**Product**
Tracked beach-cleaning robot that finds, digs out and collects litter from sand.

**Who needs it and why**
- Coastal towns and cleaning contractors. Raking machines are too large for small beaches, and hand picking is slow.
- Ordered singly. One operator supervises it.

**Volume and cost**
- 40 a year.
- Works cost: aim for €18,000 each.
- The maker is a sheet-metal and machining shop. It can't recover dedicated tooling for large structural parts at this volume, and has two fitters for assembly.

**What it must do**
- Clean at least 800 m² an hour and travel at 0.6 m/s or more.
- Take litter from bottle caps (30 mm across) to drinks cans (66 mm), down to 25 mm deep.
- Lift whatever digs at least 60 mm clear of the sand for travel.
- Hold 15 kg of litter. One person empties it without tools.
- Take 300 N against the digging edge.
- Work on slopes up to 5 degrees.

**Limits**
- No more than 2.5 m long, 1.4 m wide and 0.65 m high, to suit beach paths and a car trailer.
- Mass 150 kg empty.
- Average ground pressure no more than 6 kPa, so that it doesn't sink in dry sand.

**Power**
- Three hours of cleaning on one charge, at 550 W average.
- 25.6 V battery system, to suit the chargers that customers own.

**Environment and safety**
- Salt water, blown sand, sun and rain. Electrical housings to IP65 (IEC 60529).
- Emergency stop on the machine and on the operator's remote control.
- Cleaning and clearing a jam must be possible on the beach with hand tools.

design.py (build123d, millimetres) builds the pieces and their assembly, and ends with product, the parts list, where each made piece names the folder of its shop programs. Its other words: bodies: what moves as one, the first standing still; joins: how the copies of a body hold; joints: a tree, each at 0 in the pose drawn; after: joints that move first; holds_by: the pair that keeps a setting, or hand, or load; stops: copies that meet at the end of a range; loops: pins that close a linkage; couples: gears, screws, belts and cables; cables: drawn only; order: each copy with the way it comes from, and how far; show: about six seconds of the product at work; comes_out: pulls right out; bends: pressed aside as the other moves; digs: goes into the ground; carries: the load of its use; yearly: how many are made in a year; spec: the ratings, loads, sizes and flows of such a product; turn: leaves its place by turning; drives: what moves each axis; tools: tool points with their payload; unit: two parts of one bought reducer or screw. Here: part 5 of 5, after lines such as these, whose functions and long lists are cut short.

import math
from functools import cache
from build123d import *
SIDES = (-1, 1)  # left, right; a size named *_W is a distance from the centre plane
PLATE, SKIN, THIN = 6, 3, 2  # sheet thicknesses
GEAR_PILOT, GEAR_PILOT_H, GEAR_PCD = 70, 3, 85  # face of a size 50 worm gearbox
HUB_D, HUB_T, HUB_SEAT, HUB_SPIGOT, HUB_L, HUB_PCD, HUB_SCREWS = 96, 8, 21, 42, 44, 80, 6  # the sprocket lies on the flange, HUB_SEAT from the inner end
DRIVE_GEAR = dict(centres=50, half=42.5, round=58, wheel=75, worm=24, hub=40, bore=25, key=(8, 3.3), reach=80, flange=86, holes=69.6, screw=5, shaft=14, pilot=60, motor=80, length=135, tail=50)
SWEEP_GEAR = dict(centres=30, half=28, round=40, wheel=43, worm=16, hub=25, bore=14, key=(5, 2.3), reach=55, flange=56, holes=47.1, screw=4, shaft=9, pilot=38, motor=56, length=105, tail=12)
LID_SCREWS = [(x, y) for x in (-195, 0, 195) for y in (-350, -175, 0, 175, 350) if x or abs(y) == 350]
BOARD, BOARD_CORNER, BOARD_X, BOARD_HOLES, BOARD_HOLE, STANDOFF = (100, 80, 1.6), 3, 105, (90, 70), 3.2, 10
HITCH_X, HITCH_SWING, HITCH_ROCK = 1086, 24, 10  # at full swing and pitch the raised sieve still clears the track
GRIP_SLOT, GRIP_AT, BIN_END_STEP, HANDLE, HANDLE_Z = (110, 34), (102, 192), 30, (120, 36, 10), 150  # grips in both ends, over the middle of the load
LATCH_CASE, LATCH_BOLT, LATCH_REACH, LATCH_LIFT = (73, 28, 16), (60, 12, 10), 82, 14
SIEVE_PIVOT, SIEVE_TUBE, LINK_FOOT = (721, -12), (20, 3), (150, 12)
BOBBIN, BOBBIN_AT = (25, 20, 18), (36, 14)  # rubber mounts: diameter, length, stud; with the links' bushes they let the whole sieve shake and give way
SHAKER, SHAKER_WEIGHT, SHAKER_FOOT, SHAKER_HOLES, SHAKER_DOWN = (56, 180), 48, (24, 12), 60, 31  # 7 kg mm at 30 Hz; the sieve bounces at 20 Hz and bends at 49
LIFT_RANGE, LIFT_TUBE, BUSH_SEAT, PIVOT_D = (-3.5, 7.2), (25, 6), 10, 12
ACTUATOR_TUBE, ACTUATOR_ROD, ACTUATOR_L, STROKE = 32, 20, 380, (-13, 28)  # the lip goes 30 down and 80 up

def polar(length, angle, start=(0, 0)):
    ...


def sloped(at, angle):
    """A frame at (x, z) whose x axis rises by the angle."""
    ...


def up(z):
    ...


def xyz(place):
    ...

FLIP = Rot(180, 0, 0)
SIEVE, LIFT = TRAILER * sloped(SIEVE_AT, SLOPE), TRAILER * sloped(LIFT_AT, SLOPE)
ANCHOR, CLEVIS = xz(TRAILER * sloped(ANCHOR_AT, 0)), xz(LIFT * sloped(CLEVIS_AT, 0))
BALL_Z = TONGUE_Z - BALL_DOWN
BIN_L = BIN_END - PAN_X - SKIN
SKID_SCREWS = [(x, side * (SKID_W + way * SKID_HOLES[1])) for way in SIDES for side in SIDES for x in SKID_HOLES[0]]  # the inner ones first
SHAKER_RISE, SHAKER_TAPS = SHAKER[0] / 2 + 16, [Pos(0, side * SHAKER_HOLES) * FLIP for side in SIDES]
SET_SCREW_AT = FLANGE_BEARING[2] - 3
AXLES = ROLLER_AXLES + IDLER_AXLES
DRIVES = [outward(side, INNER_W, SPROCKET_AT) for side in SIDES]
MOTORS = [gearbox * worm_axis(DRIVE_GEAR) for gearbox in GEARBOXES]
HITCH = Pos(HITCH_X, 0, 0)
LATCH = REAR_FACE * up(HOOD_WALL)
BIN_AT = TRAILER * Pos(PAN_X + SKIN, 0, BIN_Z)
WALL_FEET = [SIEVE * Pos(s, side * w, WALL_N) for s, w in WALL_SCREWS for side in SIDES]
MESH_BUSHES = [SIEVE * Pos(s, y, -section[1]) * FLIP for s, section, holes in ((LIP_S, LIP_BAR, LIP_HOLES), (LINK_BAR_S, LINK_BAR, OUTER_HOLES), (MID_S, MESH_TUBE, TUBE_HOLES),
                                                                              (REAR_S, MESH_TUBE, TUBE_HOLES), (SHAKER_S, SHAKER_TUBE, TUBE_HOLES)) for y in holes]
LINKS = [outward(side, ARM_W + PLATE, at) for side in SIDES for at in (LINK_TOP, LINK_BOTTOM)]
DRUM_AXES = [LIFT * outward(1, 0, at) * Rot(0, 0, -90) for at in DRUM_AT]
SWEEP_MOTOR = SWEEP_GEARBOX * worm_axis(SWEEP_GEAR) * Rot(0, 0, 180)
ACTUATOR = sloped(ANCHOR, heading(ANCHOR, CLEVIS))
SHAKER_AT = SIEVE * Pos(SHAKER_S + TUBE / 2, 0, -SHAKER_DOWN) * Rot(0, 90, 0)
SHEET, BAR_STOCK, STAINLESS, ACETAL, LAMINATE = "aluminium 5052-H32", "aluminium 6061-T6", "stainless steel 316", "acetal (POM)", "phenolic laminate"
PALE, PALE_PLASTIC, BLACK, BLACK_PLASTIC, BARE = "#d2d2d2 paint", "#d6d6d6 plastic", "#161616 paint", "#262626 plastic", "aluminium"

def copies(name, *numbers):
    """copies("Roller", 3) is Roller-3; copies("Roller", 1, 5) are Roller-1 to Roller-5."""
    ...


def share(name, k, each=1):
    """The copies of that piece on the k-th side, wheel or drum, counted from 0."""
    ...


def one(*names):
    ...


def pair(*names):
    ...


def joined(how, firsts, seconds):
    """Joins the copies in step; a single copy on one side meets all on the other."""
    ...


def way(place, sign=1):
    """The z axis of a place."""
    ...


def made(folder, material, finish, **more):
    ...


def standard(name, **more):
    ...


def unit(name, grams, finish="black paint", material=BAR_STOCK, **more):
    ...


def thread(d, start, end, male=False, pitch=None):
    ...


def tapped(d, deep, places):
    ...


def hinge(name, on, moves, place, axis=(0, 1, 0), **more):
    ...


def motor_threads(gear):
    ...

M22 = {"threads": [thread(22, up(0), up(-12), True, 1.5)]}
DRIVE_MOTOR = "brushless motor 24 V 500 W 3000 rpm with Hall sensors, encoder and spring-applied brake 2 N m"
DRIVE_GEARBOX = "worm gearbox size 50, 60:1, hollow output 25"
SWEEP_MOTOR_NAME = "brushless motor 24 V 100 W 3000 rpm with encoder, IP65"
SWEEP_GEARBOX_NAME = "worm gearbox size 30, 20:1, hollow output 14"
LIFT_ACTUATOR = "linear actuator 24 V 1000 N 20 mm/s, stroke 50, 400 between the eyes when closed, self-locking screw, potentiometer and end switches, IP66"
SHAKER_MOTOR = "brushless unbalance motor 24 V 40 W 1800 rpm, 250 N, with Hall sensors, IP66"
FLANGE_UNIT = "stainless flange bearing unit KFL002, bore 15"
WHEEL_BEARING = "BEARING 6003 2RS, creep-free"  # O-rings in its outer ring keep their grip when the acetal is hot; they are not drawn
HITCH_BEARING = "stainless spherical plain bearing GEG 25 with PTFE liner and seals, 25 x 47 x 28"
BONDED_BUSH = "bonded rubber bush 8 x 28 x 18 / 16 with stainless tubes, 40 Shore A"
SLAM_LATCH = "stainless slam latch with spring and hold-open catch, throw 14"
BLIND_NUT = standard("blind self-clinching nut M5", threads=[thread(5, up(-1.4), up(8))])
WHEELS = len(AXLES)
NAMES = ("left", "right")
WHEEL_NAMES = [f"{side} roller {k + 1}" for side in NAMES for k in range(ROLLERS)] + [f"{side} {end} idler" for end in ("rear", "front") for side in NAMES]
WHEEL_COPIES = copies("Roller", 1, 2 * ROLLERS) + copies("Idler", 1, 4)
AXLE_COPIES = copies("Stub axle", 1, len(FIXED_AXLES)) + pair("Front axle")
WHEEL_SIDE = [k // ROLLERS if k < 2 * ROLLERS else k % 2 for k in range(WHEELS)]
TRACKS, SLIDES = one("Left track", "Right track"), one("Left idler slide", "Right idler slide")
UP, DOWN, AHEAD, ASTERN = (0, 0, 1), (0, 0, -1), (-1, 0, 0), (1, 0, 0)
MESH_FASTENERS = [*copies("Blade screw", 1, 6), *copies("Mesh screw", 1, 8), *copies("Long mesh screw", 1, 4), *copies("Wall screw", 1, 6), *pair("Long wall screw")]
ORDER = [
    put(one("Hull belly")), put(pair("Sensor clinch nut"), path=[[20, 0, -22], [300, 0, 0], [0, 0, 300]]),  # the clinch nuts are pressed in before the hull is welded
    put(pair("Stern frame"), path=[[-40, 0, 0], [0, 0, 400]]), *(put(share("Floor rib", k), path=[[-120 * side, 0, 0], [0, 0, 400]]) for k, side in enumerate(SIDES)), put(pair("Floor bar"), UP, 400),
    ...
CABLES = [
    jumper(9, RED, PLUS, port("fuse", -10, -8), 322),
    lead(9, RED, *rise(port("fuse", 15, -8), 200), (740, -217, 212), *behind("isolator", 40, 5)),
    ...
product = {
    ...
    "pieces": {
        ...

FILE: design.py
        "Hood flag": made("hood_flag", STAINLESS, "stainless steel"),
        "Bin end": made("bin_end", SHEET, PALE),
        "Sieve arm": made("sieve_arm", SHEET, PALE),
        "Stringer": made("stringer", SHEET, PALE),
        "Lip bar": made("lip_bar", BAR_STOCK, PALE),
        "Link bar": made("link_bar", BAR_STOCK, PALE),
        "Mesh bar": made("mesh_bar", BAR_STOCK, PALE),
        "Shaker bar": made("shaker_bar", BAR_STOCK, PALE),
        "Lip liner": made("lip_liner", LAMINATE, PALE_PLASTIC),
        "Link liner": made("link_liner", LAMINATE, PALE_PLASTIC),
        "Tube liner": made("tube_liner", LAMINATE, PALE_PLASTIC),
        "Side wall": made("side_wall", "HDPE", "#9a9a9a plastic"),
        "Sieve tube": made("sieve_tube", BAR_STOCK, PALE),
        "Blade": made("blade", STAINLESS, "stainless steel"),
        "Clamp strip": made("clamp_strip", STAINLESS, "stainless steel"),
        "Pivot block": made("pivot_block", ACETAL, BLACK_PLASTIC),
        "Pivot cap": made("pivot_cap", ACETAL, BLACK_PLASTIC),
        "Lift arm": made("lift_arm", SHEET, BLACK),
        "Arm tip": made("arm_tip", "rubber EPDM", "#161616 rubber"),
        "Sweeper plate": made("sweeper_plate", SHEET, BLACK),
        "Lift tube": made("lift_tube", BAR_STOCK, BLACK),
        "Arm tie": made("arm_tie", BAR_STOCK, BLACK),
        "Bridge tube": made("bridge_tube", BAR_STOCK, BLACK),
        "Clevis lug": made("clevis_lug", SHEET, BLACK),
        "Lift bar": made("lift_bar", BAR_STOCK, BLACK),
        "Pivot rod": made("pivot_rod", STAINLESS, "stainless steel"),
        "Link": made("link", SHEET, PALE),
        "Take-up lug": made("jack_lug", BAR_STOCK, BLACK),
        "Link spacer": made("link_spacer", BAR_STOCK, BLACK),
        "Drum tube": made("drum_tube", BAR_STOCK, BARE),
        "Drum centre": made("drum_centre", BAR_STOCK, BARE),
        "Drum end": made("drum_end", BAR_STOCK, BARE),
        "Lower drum shaft": made("lower_drum_shaft", STAINLESS, "stainless steel"),
        "Upper drum shaft": made("upper_drum_shaft", STAINLESS, "stainless steel"),
        "Drive gearbox": unit(DRIVE_GEARBOX, 2100, "#3c5a8c paint", threads=motor_threads(DRIVE_GEAR) + tapped(8, 14, [face * up(DRIVE_GEAR["half"]) * Pos(*polar(GEAR_PCD / 2, 45 + 90 * k)) for face in (up(0), FLIP) for k in range(4)])),
        "Drive worm wheel": unit(DRIVE_GEARBOX, 950, "brass", "phosphor bronze"),
        "Drive worm": unit(DRIVE_GEARBOX, 400, "steel", "case-hardening steel 16MnCr5"),
        "Drive motor": unit(DRIVE_MOTOR, 2450),
        "Drive rotor": unit(DRIVE_MOTOR, 1150, "steel", "steel C45"),
        "Drive brake": unit(DRIVE_MOTOR, 600, "zinc steel", "steel C45"),
        "Drive encoder": unit(DRIVE_MOTOR, 60, BLACK_PLASTIC, "PC"),
        "Sweeper gearbox": unit(SWEEP_GEARBOX_NAME, 800, "#3c5a8c paint", threads=motor_threads(SWEEP_GEAR)),
        "Sweeper worm wheel": unit(SWEEP_GEARBOX_NAME, 260, "brass", "phosphor bronze"),
        "Sweeper worm": unit(SWEEP_GEARBOX_NAME, 120, "steel", "case-hardening steel 16MnCr5"),
        "Sweeper motor": unit(SWEEP_MOTOR_NAME, 750),
        "Sweeper rotor": unit(SWEEP_MOTOR_NAME, 300, "steel", "steel C45"),
        "Sweeper encoder": unit(SWEEP_MOTOR_NAME, 60, BLACK_PLASTIC, "PC"),
        "Lift actuator": unit(LIFT_ACTUATOR, 1100, BARE),
        "Actuator rod": unit(LIFT_ACTUATOR, 250, "stainless steel", STAINLESS),
        "Eye bush": unit(LIFT_ACTUATOR, 6, "brass", "phosphor bronze"),
        "Shaker motor": unit(SHAKER_MOTOR, 650, threads=tapped(8, SHAKER_FOOT[1], SHAKER_TAPS)),
        "Shaker rotor": unit(SHAKER_MOTOR, 1000, "stainless steel", STAINLESS),
        "Flange bearing": unit(FLANGE_UNIT, 70, "stainless steel", STAINLESS),
        "Bearing insert": unit(FLANGE_UNIT, 35, "stainless steel", STAINLESS, threads=tapped(4, 4.5, [Pos(12, 0, SET_SCREW_AT) * Rot(0, 90, 0)])),
        "Sweeper belt": {"bought": "laced conveyor belt 620 x 1145 x 2 with 6 rubber fins 85 high and a V-guide K10", "material": "rubber EPDM", "finish": "black rubber"},
        "Drum lagging": {"bought": "diamond-grooved rubber lagging 2.5 thick, 301 x 181", "material": "rubber EPDM", "finish": "black rubber"},  # drawn without its grooves
        "Mesh": unit("pre-crimped stainless screen mesh, pitch 12, opening 10, wire 2", 2400, "stainless steel", STAINLESS),
        "Battery": unit("LiFePO4 battery 25.6 V 80 Ah, 120 A, with protection board, thermistor and M8 terminals", 15500, "#28406e plastic", "ABS V0"),
        "Drive controller": unit("brushless motor controller 24 V 50 A peak with CAN, encoder input and keyed sockets", 500),
        "Vision computer": unit("fanless vision computer 12 V 25 W with neural accelerator, satellite receiver, inertial unit, radio and CAN", 800, BARE),
        "Converter": unit("DC converter 24 V to 12 V 5 A", 150, BARE),
        "Distribution block": unit("distribution block 150 A with three bars: switched with fuses 50 A, 50 A and 15 A, standing with two fuses 5 A and two 2 A, and minus", 220, BLACK_PLASTIC, "PA6-GF30 V0"),
        "Contactor": unit("contactor 150 A with precharge and mirror contact, coil 24 V 0.15 A", 400, BLACK_PLASTIC, "PA6-GF30 V0"),
        "Main fuse": unit("MIDI fuses 125 A and 20 A in a twin holder", 110, "red plastic", "PA6-GF30 V0"),
        "Radio stop receiver": unit("safety radio stop receiver 24 V 0.1 A with two stop contacts 3 A and a start contact, in a set with its hand transmitter", 90, BLACK_PLASTIC, "PC"),
        "Safety relay": unit("two-channel safety relay 24 V 0.1 A with test pulses, cross-fault and contactor monitoring, three outputs 6 A", 180, "yellow plastic", "PA6-GF30 V0"),
        "Bin switch": unit("inductive safety switch 24 V, range 12, for wiring in series, IP67", 60, BLACK_PLASTIC, "PC"),
        "Hood switch": unit("inductive safety switch 24 V, range 12, for wiring in series, IP67", 60, BLACK_PLASTIC, "PC"),
        "Bin latch": unit(SLAM_LATCH, 120, "stainless steel", STAINLESS),
        "Latch bolt": unit(SLAM_LATCH, 60, "stainless steel", STAINLESS),
        "Bin handle": unit("aluminium bow handle 120, M5", 40, BARE, threads=tapped(5, 10, [Pos(0, side * HANDLE[0] / 2) * FLIP for side in SIDES])),
        "Hitch race": standard(HITCH_BEARING),
        "Hitch ball": standard(HITCH_BEARING),
        "Rubber mount": unit("rubber bobbin mount 25 x 20, 55 Shore A, with stainless M6 stud and M6 nut", 25, "black rubber", "rubber CR", threads=[thread(6, up(0), up(-BOBBIN[2]), True), *tapped(6, 8, [up(BOBBIN[1])])]),
        "Trailer driver": unit("three-channel motor driver 24 V 15 A with CAN, enable input, sensor inputs and terminals for both stop channels, IP67", 450),
        "Bin level sensor": unit("ultrasonic level sensor 24 V, IP67", 30, BLACK_PLASTIC, "PC"),
        "Hitch angle sensor": unit("Hall array position sensor 3.3 V, travel 45, gap to 15, IP67", 20, BLACK_PLASTIC, "PC"),
        "Hitch magnet": {"bought": "MAGNET 20x5"},
        "Camera": unit("wide-angle USB colour camera 5 V with M22 lens barrel and window, IP67", 70, **M22),
        "Obstacle sensor": unit("wide-beam ultrasonic distance sensor M22 12 V, beam 120 x 30 degrees, IP67", 35, BLACK_PLASTIC, "PC", **M22),
        "Aerial": unit("satellite and radio aerial on a stalk, M22, IP67", 180, "white plastic", "ASA", **M22),
        "Emergency stop button": unit("emergency stop button 22 mm, two break contacts 24 V 6 A, IP67", 60, "red plastic", "PA6-GF30 V0", **M22),
        "Isolator switch": unit("battery isolator switch 150 A, M22, IP67", 110, "red plastic", "PA6-GF30 V0", **M22),
        "Charging socket": unit("keyed charging socket 2 poles 20 A with break contact and cap, M22, IP67", 25, BLACK_PLASTIC, "PA6-GF30 V0", **M22),
        "Trailer socket": unit("keyed socket 8 poles 15 A with linking cap, M22, IP67", 25, BLACK_PLASTIC, "PA6-GF30 V0", threads=M22["threads"] + [thread(24, up(16), up(5), True, 1.5)]),
        "Trailer plug": unit("keyed plug 8 poles 15 A with coupling nut, IP67", 30, BLACK_PLASTIC, "PA6-GF30 V0", threads=[thread(24, up(-9), up(0), pitch=1.5)]),
        "Vent": unit("pressure-equalising membrane vent M22, IP67", 8, BLACK_PLASTIC, "PA6", **M22),
        "Panel nut": unit("lock nut M22 x 1.5", 3, BLACK_PLASTIC, "PA6-GF30", threads=[thread(22, up(0), up(4), pitch=1.5)]),
        "Panel seal": {"bought": "flat gasket 22 x 28 x 1.5", "material": "rubber EPDM", "finish": "black rubber"},
        "Sensor gland": {"bought": "GLAND M16"},  # the front one has an insert with three holes, which is not drawn
        "Hood grommet": {"bought": "split grommet for a hole of 32, a wall of 3 and a cable of 8", "material": "rubber EPDM", "finish": "#d6d6d6 rubber"},
        "Gland seal": {"bought": "flat gasket 16 x 21 x 1.5", "material": "rubber EPDM", "finish": "black rubber"},
        "Axle ring": {"bought": "ORING 32x1.5", "material": "rubber NBR"},
        "Screw seal": standard("bonded seal 8.7 x 14 x 1"),  # drawn without its rubber lip
        "Cap ring": {"bought": "ORING 32x1.5", "material": "rubber NBR"},
        "Housing ring": {"bought": "ORING 68x2", "material": "rubber NBR"},
        "Gland nut": unit("lock nut M16 x 1.5", 2, BLACK_PLASTIC, "PA6-GF30", threads=[thread(16, up(0), up(4))]),
        "Grip trim": {"bought": "edge trim for sheet of 2, 260 long", "material": "rubber EPDM", "finish": "black rubber"},
        "Hitch spring": {"bought": "cellular polyurethane buffer ring 25 x 60 x 25", "material": "foam", "finish": "black rubber"},
        "Stop buffer": {"bought": "polyurethane buffer sleeve 25 x 35 x 42", "material": "TPU", "finish": "#d6d6d6 rubber"},
        "Shaft seal": {"bought": "double-lip shaft seal 32 x 47 x 7", "material": "rubber NBR", "finish": "black rubber"},
        "Wheel seal": {"bought": "double-lip shaft seal 22 x 35 x 7 with stainless spring", "material": "rubber NBR", "finish": "black rubber"},
        "Mesh bush": {"bought": "insulating shoulder washer M5, 6.8 x 3, flange 15 x 1", "material": LAMINATE, "finish": BLACK_PLASTIC},
        "Lift bush": unit("flanged polymer plain bush 12 x 14 x 6", 1, BLACK_PLASTIC, ACETAL),
        "Link bush shell": standard(BONDED_BUSH),
        "Link bush": {"bought": BONDED_BUSH, "material": "rubber CR", "finish": "black rubber"},
        "Link bush core": standard(BONDED_BUSH),
        "Pivot bush": {"bought": "half of a split rubber bush for a bar of 20, 30 x 20, 60 Shore A", "material": "rubber CR", "finish": "black rubber"},
        "Wheel bearing inner": standard(WHEEL_BEARING),
        "Wheel bearing outer": standard(WHEEL_BEARING),
        "Drive bearing inner": standard("BEARING 6205 2RS"),
        "Drive bearing outer": standard("BEARING 6205 2RS"),
        "Circlip": standard("circlip DIN 471 17 x 1", flexible=True),
        "Gearbox key": standard("parallel key DIN 6885 A 8 x 7 x 56"),
        "Hub key": standard("parallel key DIN 6885 A 8 x 7 x 40"),
        "Sweeper key": standard("parallel key DIN 6885 A 5 x 5 x 36"),
        "Drum pin": standard("spring pin ISO 8752 5 x 30"),
        "Boss peg": standard("spring pin ISO 8752 4 x 35"),
        "Clevis pin": standard("grooved clevis pin 10 x 37"),
        "Clevis clip": standard("DIN6799 8"),
        "Spring cotter": standard("spring cotter clip DIN 11024, wire 4", flexible=True),
        "Board standoff": unit("male-female hexagon standoff M3 x 10", 2, "brass", "brass C360", threads=[thread(3, up(0), up(-6), True), thread(3, up(STANDOFF), up(STANDOFF - 7))]),
        "Lid clinch nut": BLIND_NUT,
        "Sensor clinch nut": BLIND_NUT,
        "Lid spacer": standard("spacer 5.3 x 10 x 4"),
        "Hood spacer": standard("spacer 6.2 x 8 x 3"),
        "Sprocket spacer": standard("spacer 8.4 x 12 x 22"),
        "End washer": standard("shaft end washer 8.4 x 60 x 3"),
        "Axle washer": standard("wide washer ISO 7093 10.5 x 30 x 2.5"),
        "Sprocket washer": standard("ISO7089 M8"),
        "Hood washer": standard("wide washer ISO 7093 6.4 x 18 x 1.6"),
        "Skid washer": standard("wide washer ISO 7093 6.4 x 18 x 1.6"),
        "Hitch washer": standard("wide washer ISO 7093 25 x 72 x 5"),
        "Slide washer": standard("ISO7089 M10"),
        "Wall sleeve": standard("spacer 5.3 x 8 x 30"),
        "Wall foot washer": standard("wide washer ISO 7093 5.3 x 15 x 1.2"),
        "Wall washer": standard("wide washer ISO 7093 5.3 x 15 x 1.2"),
        "Mesh washer": standard("wide washer ISO 7093 5.3 x 15 x 1.2"),
        "Link washer": standard("extra wide washer ISO 7094 9 x 28 x 3"),
        "Upper link washer": standard("extra wide washer ISO 7094 9 x 28 x 3", finish="blackened steel"),
        "Lower link washer": standard("extra wide washer ISO 7094 9 x 28 x 3"),
        "Axle nut": standard("ISO7040 M10"),
        "Jack nut": standard("ISO4032 M8"),
        "Take-up jack nut": standard("ISO4032 M8"),
        "Mesh nut": standard("ISO7040 M5"),
        "Link nut": standard("ISO7040 M8"),
        "Skid nut": standard("ISO7040 M6"),
        "Take-up nut": standard("ISO7040 M6"),
        "Slide screw": standard("ISO4017 M10x35 with thread lock"),
        "Front axle screw": standard("ISO10642 M10x25 A4-80 with thread lock"),
        "Jack screw": standard("ISO4017 M8x70"),
        "Take-up jack screw": standard("ISO4017 M8x45"),
        "End screw": standard("ISO4762 M8x20 with thread lock"),
        "Drawbar screw": standard("ISO4762 M8x20 with thread lock"),
        "Drive screw": standard("ISO4762 M8x30 with thread lock"),
        "Lower link screw": standard("ISO7380 M8x45"),
        "Sprocket screw": standard("ISO4762 M8x35 with thread lock"),
        "Upper link screw": standard("ISO7380 M8x45 with thread lock", finish="blackened steel"),
        "Rod screw": standard("ISO7380 M8x20 with thread lock", finish="blackened steel"),
        "Tray screw": standard("ISO4762 M6x16 with thread lock"),
        "Shaker screw": standard("ISO4762 M8x50 with thread lock"),
        "Strap screw": standard("ISO4762 M6x20 with thread lock"),
        "Take-up screw": standard("ISO4762 M6x20"),
        "Flange bearing screw": standard("ISO4762 M6x12 with thread lock"),
        "Sweeper gearbox screw": standard("ISO4762 M6x65 with thread lock"),
        "Shell screw": standard("ISO7380 M6x10 with thread lock"),
        "Hood screw": standard("ISO7380 M6x16 with nylon patch"),
        "Block screw": standard("ISO7380 M6x12 with thread lock"),
        "Skid screw": standard("ISO10642 M6x20"),
        "Guide screw": standard("ISO10642 M6x40"),
        "Motor screw": standard("ISO4762 M5x20 with thread lock"),
        "Cap screw": standard("ISO4762 M5x40 with nylon patch"),
        "Lid screw": standard("ISO7380 M5x16"),
        "Sensor screw": standard("ISO7380 M5x12 with thread lock"),
        "Handle screw": standard("ISO7380 M5x10 with thread lock"),
        "Blade screw": standard("ISO7380 M5x30"),
        "Mesh screw": standard("ISO7380 M5x40"),
        "Long mesh screw": standard("ISO7380 M5x55"),
        "Wall screw": standard("ISO4762 M5x70"),
        "Long wall screw": standard("ISO4762 M5x90"),
        "Flag screw": standard("ISO7380 M4x6 with thread lock"),
        "Switch screw": standard("ISO4762 M4x10 with nylon patch"),
        "Hood switch screw": standard("ISO4762 M4x10 with nylon patch"),
        "Module screw": standard("ISO4762 M4x10 with nylon patch"),
        "Driver screw": standard("ISO4762 M4x10 with thread lock"),
        "Level sensor screw": standard("ISO4762 M4x10 with nylon patch"),
        "Hitch sensor screw": standard("ISO4762 M4x10 with nylon patch"),
        "Sweeper motor screw": standard("ISO4762 M4x20 with thread lock"),
        "Insert set screw": standard("ISO4026 M4x5 with thread lock"),
        "Board screw": standard("ISO4762 M3x6"),
    },
    "bodies": {
        "hull": one("Hull belly"),
        **{name: [WHEEL_COPIES[k], *share("Hub cap", k), *share("Cap ring", k), *share("Wheel seal", k), *share("Wheel bearing outer", k, 2)] for k, name in enumerate(WHEEL_NAMES)},
        **{f"{side} sprocket": [*(c for name in ("Drive shaft", "Gearbox key", "Hub key", "Seal sleeve", "Sprocket hub", "End washer", "End screw", "Sprocket", "Sprocket cap", "Drive worm wheel") for c in share(name, k)),
                                *share("Drive bearing inner", k, 2), *(c for name in ("spacer", "washer", "screw") for c in share(f"Sprocket {name}", k, HUB_SCREWS))] for k, side in enumerate(NAMES)},
        **{f"{side} rotor": share("Drive rotor", k) + share("Drive worm", k) for k, side in enumerate(NAMES)},
        "trailer": [*one("Drawbar", "Pin boss", "Ball boss", "Magnet post", "Boss peg", "Hitch pin", "Hitch ball", "Pin cap", "Hitch spring", "Hitch washer", "Spring cotter", "Hitch magnet", "Front tube", "Rear tube", "Screw strip", "Drawbar seat", "Skid pan", "Hood",
                         "Hood grommet", "Hood flag", "Hood switch", "Switch plate", "Bin latch", "Bin switch", "Trailer driver", "Bin level sensor", "Clevis pin", "Clevis clip"), "Emergency stop button-2", "Panel nut-10",
                    *pair("Stop stud", "Stop buffer", "Cheek", "Anchor lug", "Skid", "Bin guide", "Finger guard", "Hood washer", "Level sensor screw", "Switch screw", "Hood switch screw", "Pivot block", "Pivot cap", "Pivot rod", "Rod screw"),
                    *(c for name in ("Drawbar screw", "Skid screw", "Guide screw", "Hood spacer", "Hood screw", "Driver screw", "Rubber mount", "Block screw", "Cap screw") for c in copies(name, 1, 4)),
                    *(c for name in ("Skid washer", "Skid nut") for c in copies(name, 1, len(SKID_SCREWS)))],

        "lift frame": [*one("Bridge tube", "Lift bar", "Sweeper gearbox", "Sweeper motor", "Sweeper encoder", "Sweeper belt"), "Clevis pin-2", "Clevis clip-2",
                       *pair("Lift arm", "Arm tip", "Lift tube", "Arm tie", "Sweeper plate", "Clevis lug", "Lift bush", "Link spacer", "Upper link washer", "Upper link screw", "Take-up lug", "Take-up jack screw"),
                       *(f"{name}-{k}" for name in ("Link washer", "Link bush core") for k in (1, 3)), *copies("Flange bearing", 1, 3), *pair("Flange bearing screw"), *copies("Take-up jack nut", 1, 4),
                       *copies("Sweeper gearbox screw", 1, 4), *copies("Sweeper motor screw", 1, 4), *copies("Take-up screw", 1, 4), *copies("Take-up nut", 1, 4)],
        "sieve": [*one("Lip bar", "Link bar", "Shaker bar", "Sieve tube", "Lip liner", "Link liner", "Mesh", "Blade", "Shaker motor"), *copies("Tube liner", 1, 3), *copies("Clamp strip", 1, 3), *copies("Pivot bush", 1, 4),
                  *pair("Sieve arm", "Stringer", "Mesh bar", "Side wall", "Shaker screw", "Lower link washer", "Lower link screw", "Link nut"), *MESH_FASTENERS,
                  *(f"{name}-{k}" for name in ("Link washer", "Link bush core") for k in (2, 4)),
                  *(c for name in ("Wall foot washer", "Wall sleeve", "Wall washer") for c in copies(name, 1, len(WALL_FEET))),
                  *(c for name in ("Mesh bush", "Mesh washer", "Mesh nut") for c in copies(name, 1, len(MESH_BUSHES)))],
        **{f"{side} link": share("Link", k) + share("Link bush shell", k, 2) + share("Link bush", k, 2) for k, side in enumerate(NAMES)},
        "lower drum": [*one("Drum centre", "Lower drum shaft", "Drum pin"), *pair("Drum tube", "Drum lagging", "Drum end", "Bearing insert", "Insert set screw")],
        "upper drum": ["Drum centre-2", *(c for name in ("Drum tube", "Drum lagging", "Drum end") for c in copies(name, 3, 4)), "Drum pin-2", "Bearing insert-3", "Insert set screw-3", *one("Upper drum shaft", "Sweeper key", "Sweeper worm wheel")],
        "sweeper rotor": one("Sweeper rotor", "Sweeper worm"),
        "shaker rotor": one("Shaker rotor"),
        "actuator": one("Lift actuator", "Eye bush"),
        "actuator rod": ["Actuator rod-1", "Eye bush-2"],
        "bin": one("Bin", "Bin handle", "Bin flag") + pair("Bin end", "Grip trim", "Handle screw", "Flag screw"),
        "latch": one("Latch bolt"),
    },
    "joins": [
        # TIG welds of the hull, the trailer frame, the lift frame, the sieve and the bin
        *(join for name in ("Hull belly", "Hull deck") for join in joined("weld", pair("Hull side"), one(name))),
        *joined("weld", one("Hull deck") + pair("Floor bar", "Floor rib", "Stern frame"), one("Hull belly")), *(join for name in ("Jack lug", "Tension pad") for join in joined("weld", pair(name), pair("Hull side"))),
        *joined("weld", pair("Stern frame"), one("Hull deck")), *(join for rib in pair("Floor rib") for join in joined("weld", pair("Hull side", "Floor bar"), [rib])),
        *joined("weld", one("Tongue rim", "Hitch boss") + pair("Tongue rib"), one("Tongue")), *joined("weld", one("Tongue", "Tongue rim") + pair("Tongue rib"), one("Hull deck")),
        *(join for name in ("Front tube", "Rear tube", "Skid pan") for join in joined("weld", pair("Cheek"), one(name))),
        ["Drawbar seat-1", "Front tube-1", "weld"], *joined("weld", pair("Anchor lug") + one("Screw strip", "Switch plate"), one("Rear tube")), *joined("weld", pair("Stop stud") + one("Pin boss", "Ball boss", "Magnet post"), one("Drawbar")),
        *joined("weld", pair("Lift arm"), one("Lift bar")), *joined("weld", pair("Link spacer"), pair("Lift arm")), *joined("weld", pair("Take-up lug"), pair("Sweeper plate")), *joined("weld", pair("Sweeper plate", "Clevis lug"), one("Bridge tube")),
        *(join for name in ("Lift arm", "Sweeper plate") for tube in ("Lift tube", "Arm tie") for join in joined("weld", pair(tube), pair(name))),
        *(join for name in ("Lip bar", "Link bar", "Sieve tube") for join in joined("weld", pair("Sieve arm"), one(name))),
        *(join for bar in one("Link bar", "Shaker bar", "Sieve tube") + pair("Mesh bar") for join in joined("weld", pair("Stringer"), [bar])), *joined("weld", pair("Bin end"), one("Bin")),
        # Solvent cement on the blister, elastic polyurethane on the brackets and the hood's flag, epoxy on drums and magnet, rubber-to-metal cement on pivot bushes and arm tips, contact adhesive on mat, pad, lagging and guards
        *joined("glue", one("Blister") + copies("Shell bracket", 1, 6), one("Shell")),
        *(join for others in (copies("Drum end", 1, 4), copies("Drum lagging", 1, 4), pair("Drum centre")) for join in joined("glue", others, copies("Drum tube", 1, 4))),
        *joined("glue", pair("Finger guard") + one("Hood flag"), one("Hood")), *joined("glue", pair("Arm tip"), pair("Lift arm")),
        *joined("glue", copies("Pivot bush", 1, 4), one("Sieve tube")), ["Hitch magnet-1", "Magnet post-1", "glue"], ["Battery mat-1", "Hull belly-1", "glue"], ["Strap pad-1", "Battery strap-1", "glue"],
        *joined("press", copies("Lid clinch nut", 1, len(LID_SCREWS)), one("Hull deck")), *joined("press", pair("Sensor clinch nut"), one("Hull belly")),
        *joined("press", copies("Wheel bearing outer", 1, 2 * WHEELS), WHEEL_COPIES), *(join for name in ("Wheel seal", "Hub cap") for join in joined("press", copies(name, 1, WHEELS), WHEEL_COPIES)), *joined("snap", copies("Circlip", 1, WHEELS), AXLE_COPIES),
        *joined("press", copies("Drive bearing inner", 1, 4), pair("Drive shaft")), *joined("press", pair("Shaft seal"), pair("Bearing housing")), *joined("snap", pair("Sprocket cap"), pair("Sprocket")),
        *joined("press", pair("Lift bush"), pair("Lift tube")), *joined("press", copies("Link bush shell", 1, 4), pair("Link")), *joined("press", pair("Drum pin"), ["Drum end-2", "Drum end-4"]),
        ["Pin cap-1", "Hitch pin-1", "press"], ["Boss peg-1", "Pin boss-1", "press"], ["Hitch race-1", "Hitch bush-1", "press"], *joined("press", pair("Stop buffer"), pair("Stop stud")),
        ["Spring cotter-1", "Hitch pin-1", "clamp"], ["Hood grommet-1", "Hood-1", "snap"], *joined("snap", pair("Grip trim"), pair("Bin end")),
    ],
    "joints": [
        *(hinge(f"{side} track", "hull", f"{side} sprocket", place, (0, -1, 0)) for side, place in zip(NAMES, DRIVES)),
        *(hinge(f"{side} motor", "hull", f"{side} rotor", place, ASTERN) for side, place in zip(NAMES, MOTORS)),
        *(hinge(name, "hull", name, axle, (0, -1, 0)) for name, axle in zip(WHEEL_NAMES, AXLES)),
        # The trailer swings, pitches and rolls about the centre of the spherical bearing, which carries the drawbar clear of the tongue; its rear stands on the soles
        {"name": "hitch", "type": "ball", "on": "hull", "moves": "trailer", "at": xyz(HITCH * up(BALL_Z)), "axis": list(UP),
         "range": {"tilt": [-HITCH_ROCK, HITCH_ROCK], "lean": [-HITCH_ROCK, HITCH_ROCK], "turn": [-HITCH_SWING, HITCH_SWING]}},
        hinge("lift", "trailer", "lift frame", LIFT, range=list(LIFT_RANGE)),
        hinge("sieve pivot", "trailer", "sieve", SIEVE * sloped(SIEVE_PIVOT, 0)),
        *(hinge(f"{side} link", "lift frame", f"{side} link", place) for side, place in zip(NAMES, LINKS[::2])),
        hinge("actuator eye", "trailer", "actuator", ACTUATOR),
        {"name": "lift stroke", "type": "slide", "on": "actuator", "moves": "actuator rod", "at": xyz(sloped(CLEVIS, 0)), "axis": [round(-v, 5) for v in Plane(ACTUATOR).x_dir], "range": list(STROKE)},
        hinge("sweeper", "lift frame", "upper drum", DRUM_AXES[1], (0, -1, 0)),
        hinge("lower drum", "lift frame", "lower drum", DRUM_AXES[0], (0, -1, 0)),
        hinge("sweeper motor", "lift frame", "sweeper rotor", SWEEP_MOTOR, way(SWEEP_MOTOR)),
        hinge("shaker", "sieve", "shaker rotor", SHAKER_AT * up(SHAKER_RISE)),
        {"name": "latch", "type": "slide", "on": "trailer", "moves": "latch", "at": xyz(LATCH), "axis": [round(-v, 5) for v in Plane(LATCH).x_dir], "range": [0, LATCH_LIFT], "holds_by": one("Bin latch", "Latch bolt")},
        {"name": "bin", "type": "slide", "on": "trailer", "moves": "bin", "at": xyz(BIN_AT), "axis": list(ASTERN), "range": [0, 230], "comes_out": True, "after": {"latch": LATCH_LIFT}},
    ],
    "stops": [*({"joint": "hitch.turn", "at": side * HITCH_SWING, "between": [buffer, "Tongue rim-1"]} for side, buffer in zip(SIDES, pair("Stop buffer"))), {"joint": "bin", "at": 0, "between": ["Bin-1", "Skid pan-1"]}],
    "loops": [*({"between": [f"{side} link", "sieve"], "at": xyz(place), "axis": [0, 1, 0]} for side, place in zip(NAMES, LINKS[1::2])),
              {"between": ["actuator rod", "lift frame"], "at": xyz(sloped(CLEVIS, 0)), "axis": [0, 1, 0]}],
    "couples": [
        *({"follows": f"{side} motor", "drive": f"{side} track", "ratio": 60, "between": share("Drive worm", k) + share("Drive worm wheel", k), "unit": True} for k, side in enumerate(NAMES)),
        *({"follows": name, "drive": f"{NAMES[k]} track", "between": [wheel, *share("Sprocket", k)], "belt": TRACKS[k]} for name, wheel, k in zip(WHEEL_NAMES, WHEEL_COPIES, WHEEL_SIDE)),
        {"follows": "sweeper motor", "drive": "sweeper", "ratio": 20, "between": one("Sweeper worm", "Sweeper worm wheel"), "unit": True},
        {"follows": "lower drum", "drive": "sweeper", "between": ["Drum lagging-1", "Drum lagging-3"], "belt": "Sweeper belt-1"},
    ],
    "drives": [
        *({"joint": f"{side} track", "by": share("Drive motor", k) + share("Drive rotor", k), "rated": 60, "peak": 120, "speed": 300, "brake": True} for k, side in enumerate(NAMES)),
        {"joint": "lift stroke", "by": one("Lift actuator", "Actuator rod"), "rated": 1000, "peak": 1200, "speed": 20, "brake": True},  # held by its self-locking screw
        {"joint": "sweeper", "by": one("Sweeper motor", "Sweeper rotor"), "rated": 4.5, "peak": 9, "speed": 900},
        {"joint": "shaker", "by": one("Shaker motor", "Shaker rotor"), "rated": 0.21, "peak": 0.42, "speed": 10800},
    ],
    "tools": [{"on": "Bin-1", "at": xyz(BIN_AT * Pos(BIN_L / 2 + 8, 0, THIN)), "payload_kg": 15}],
    "carries": [{"on": ["Bin-1"], "newtons": 150}],
    "digs": [*one("Blade", "Lip bar", "Link bar", "Lip liner", "Mesh"), *pair("Sieve arm", "Wall screw"), *copies("Blade screw", 1, 6), *(c for name in ("Mesh bush", "Mesh washer", "Mesh nut") for c in copies(name, 1, 8))],
    "bends": [["Sweeper belt-1", "Mesh-1"]],  # the fins brush the mesh
    "cables": CABLES,
    "order": ORDER,
    "show": [{"move": {"lift stroke": STROKE[1]}, "seconds": 1},
             {"move": {"left track": 200, "right track": 200}, "seconds": 1.2, "steady": True},
             {"move": {"left track": 300, "right track": 420, "hitch.turn": 20}, "seconds": 1.2},
             {"move": {"left track": 520, "right track": 520, "hitch.turn": 0, "lift stroke": STROKE[0], "sweeper": 360, "shaker": 1440}, "seconds": 1.2},
             {"move": {"left track": 720, "right track": 720, "sweeper": 1080, "shaker": 4320}, "seconds": 1.2, "steady": True},
             {"move": {"lift stroke": STROKE[1]}, "seconds": 0.8}],
    "spec": {"size": [2250, 1240, 575], "grams": 150000, "volts": 25.6, "watts": 550, "run_hours": 3, "ip": 65, "use": "vehicle, outdoor, wet",
             "loads": [{"on": "Blade-1", "newtons": 300, "way": [1, 0, 0]}]},
}
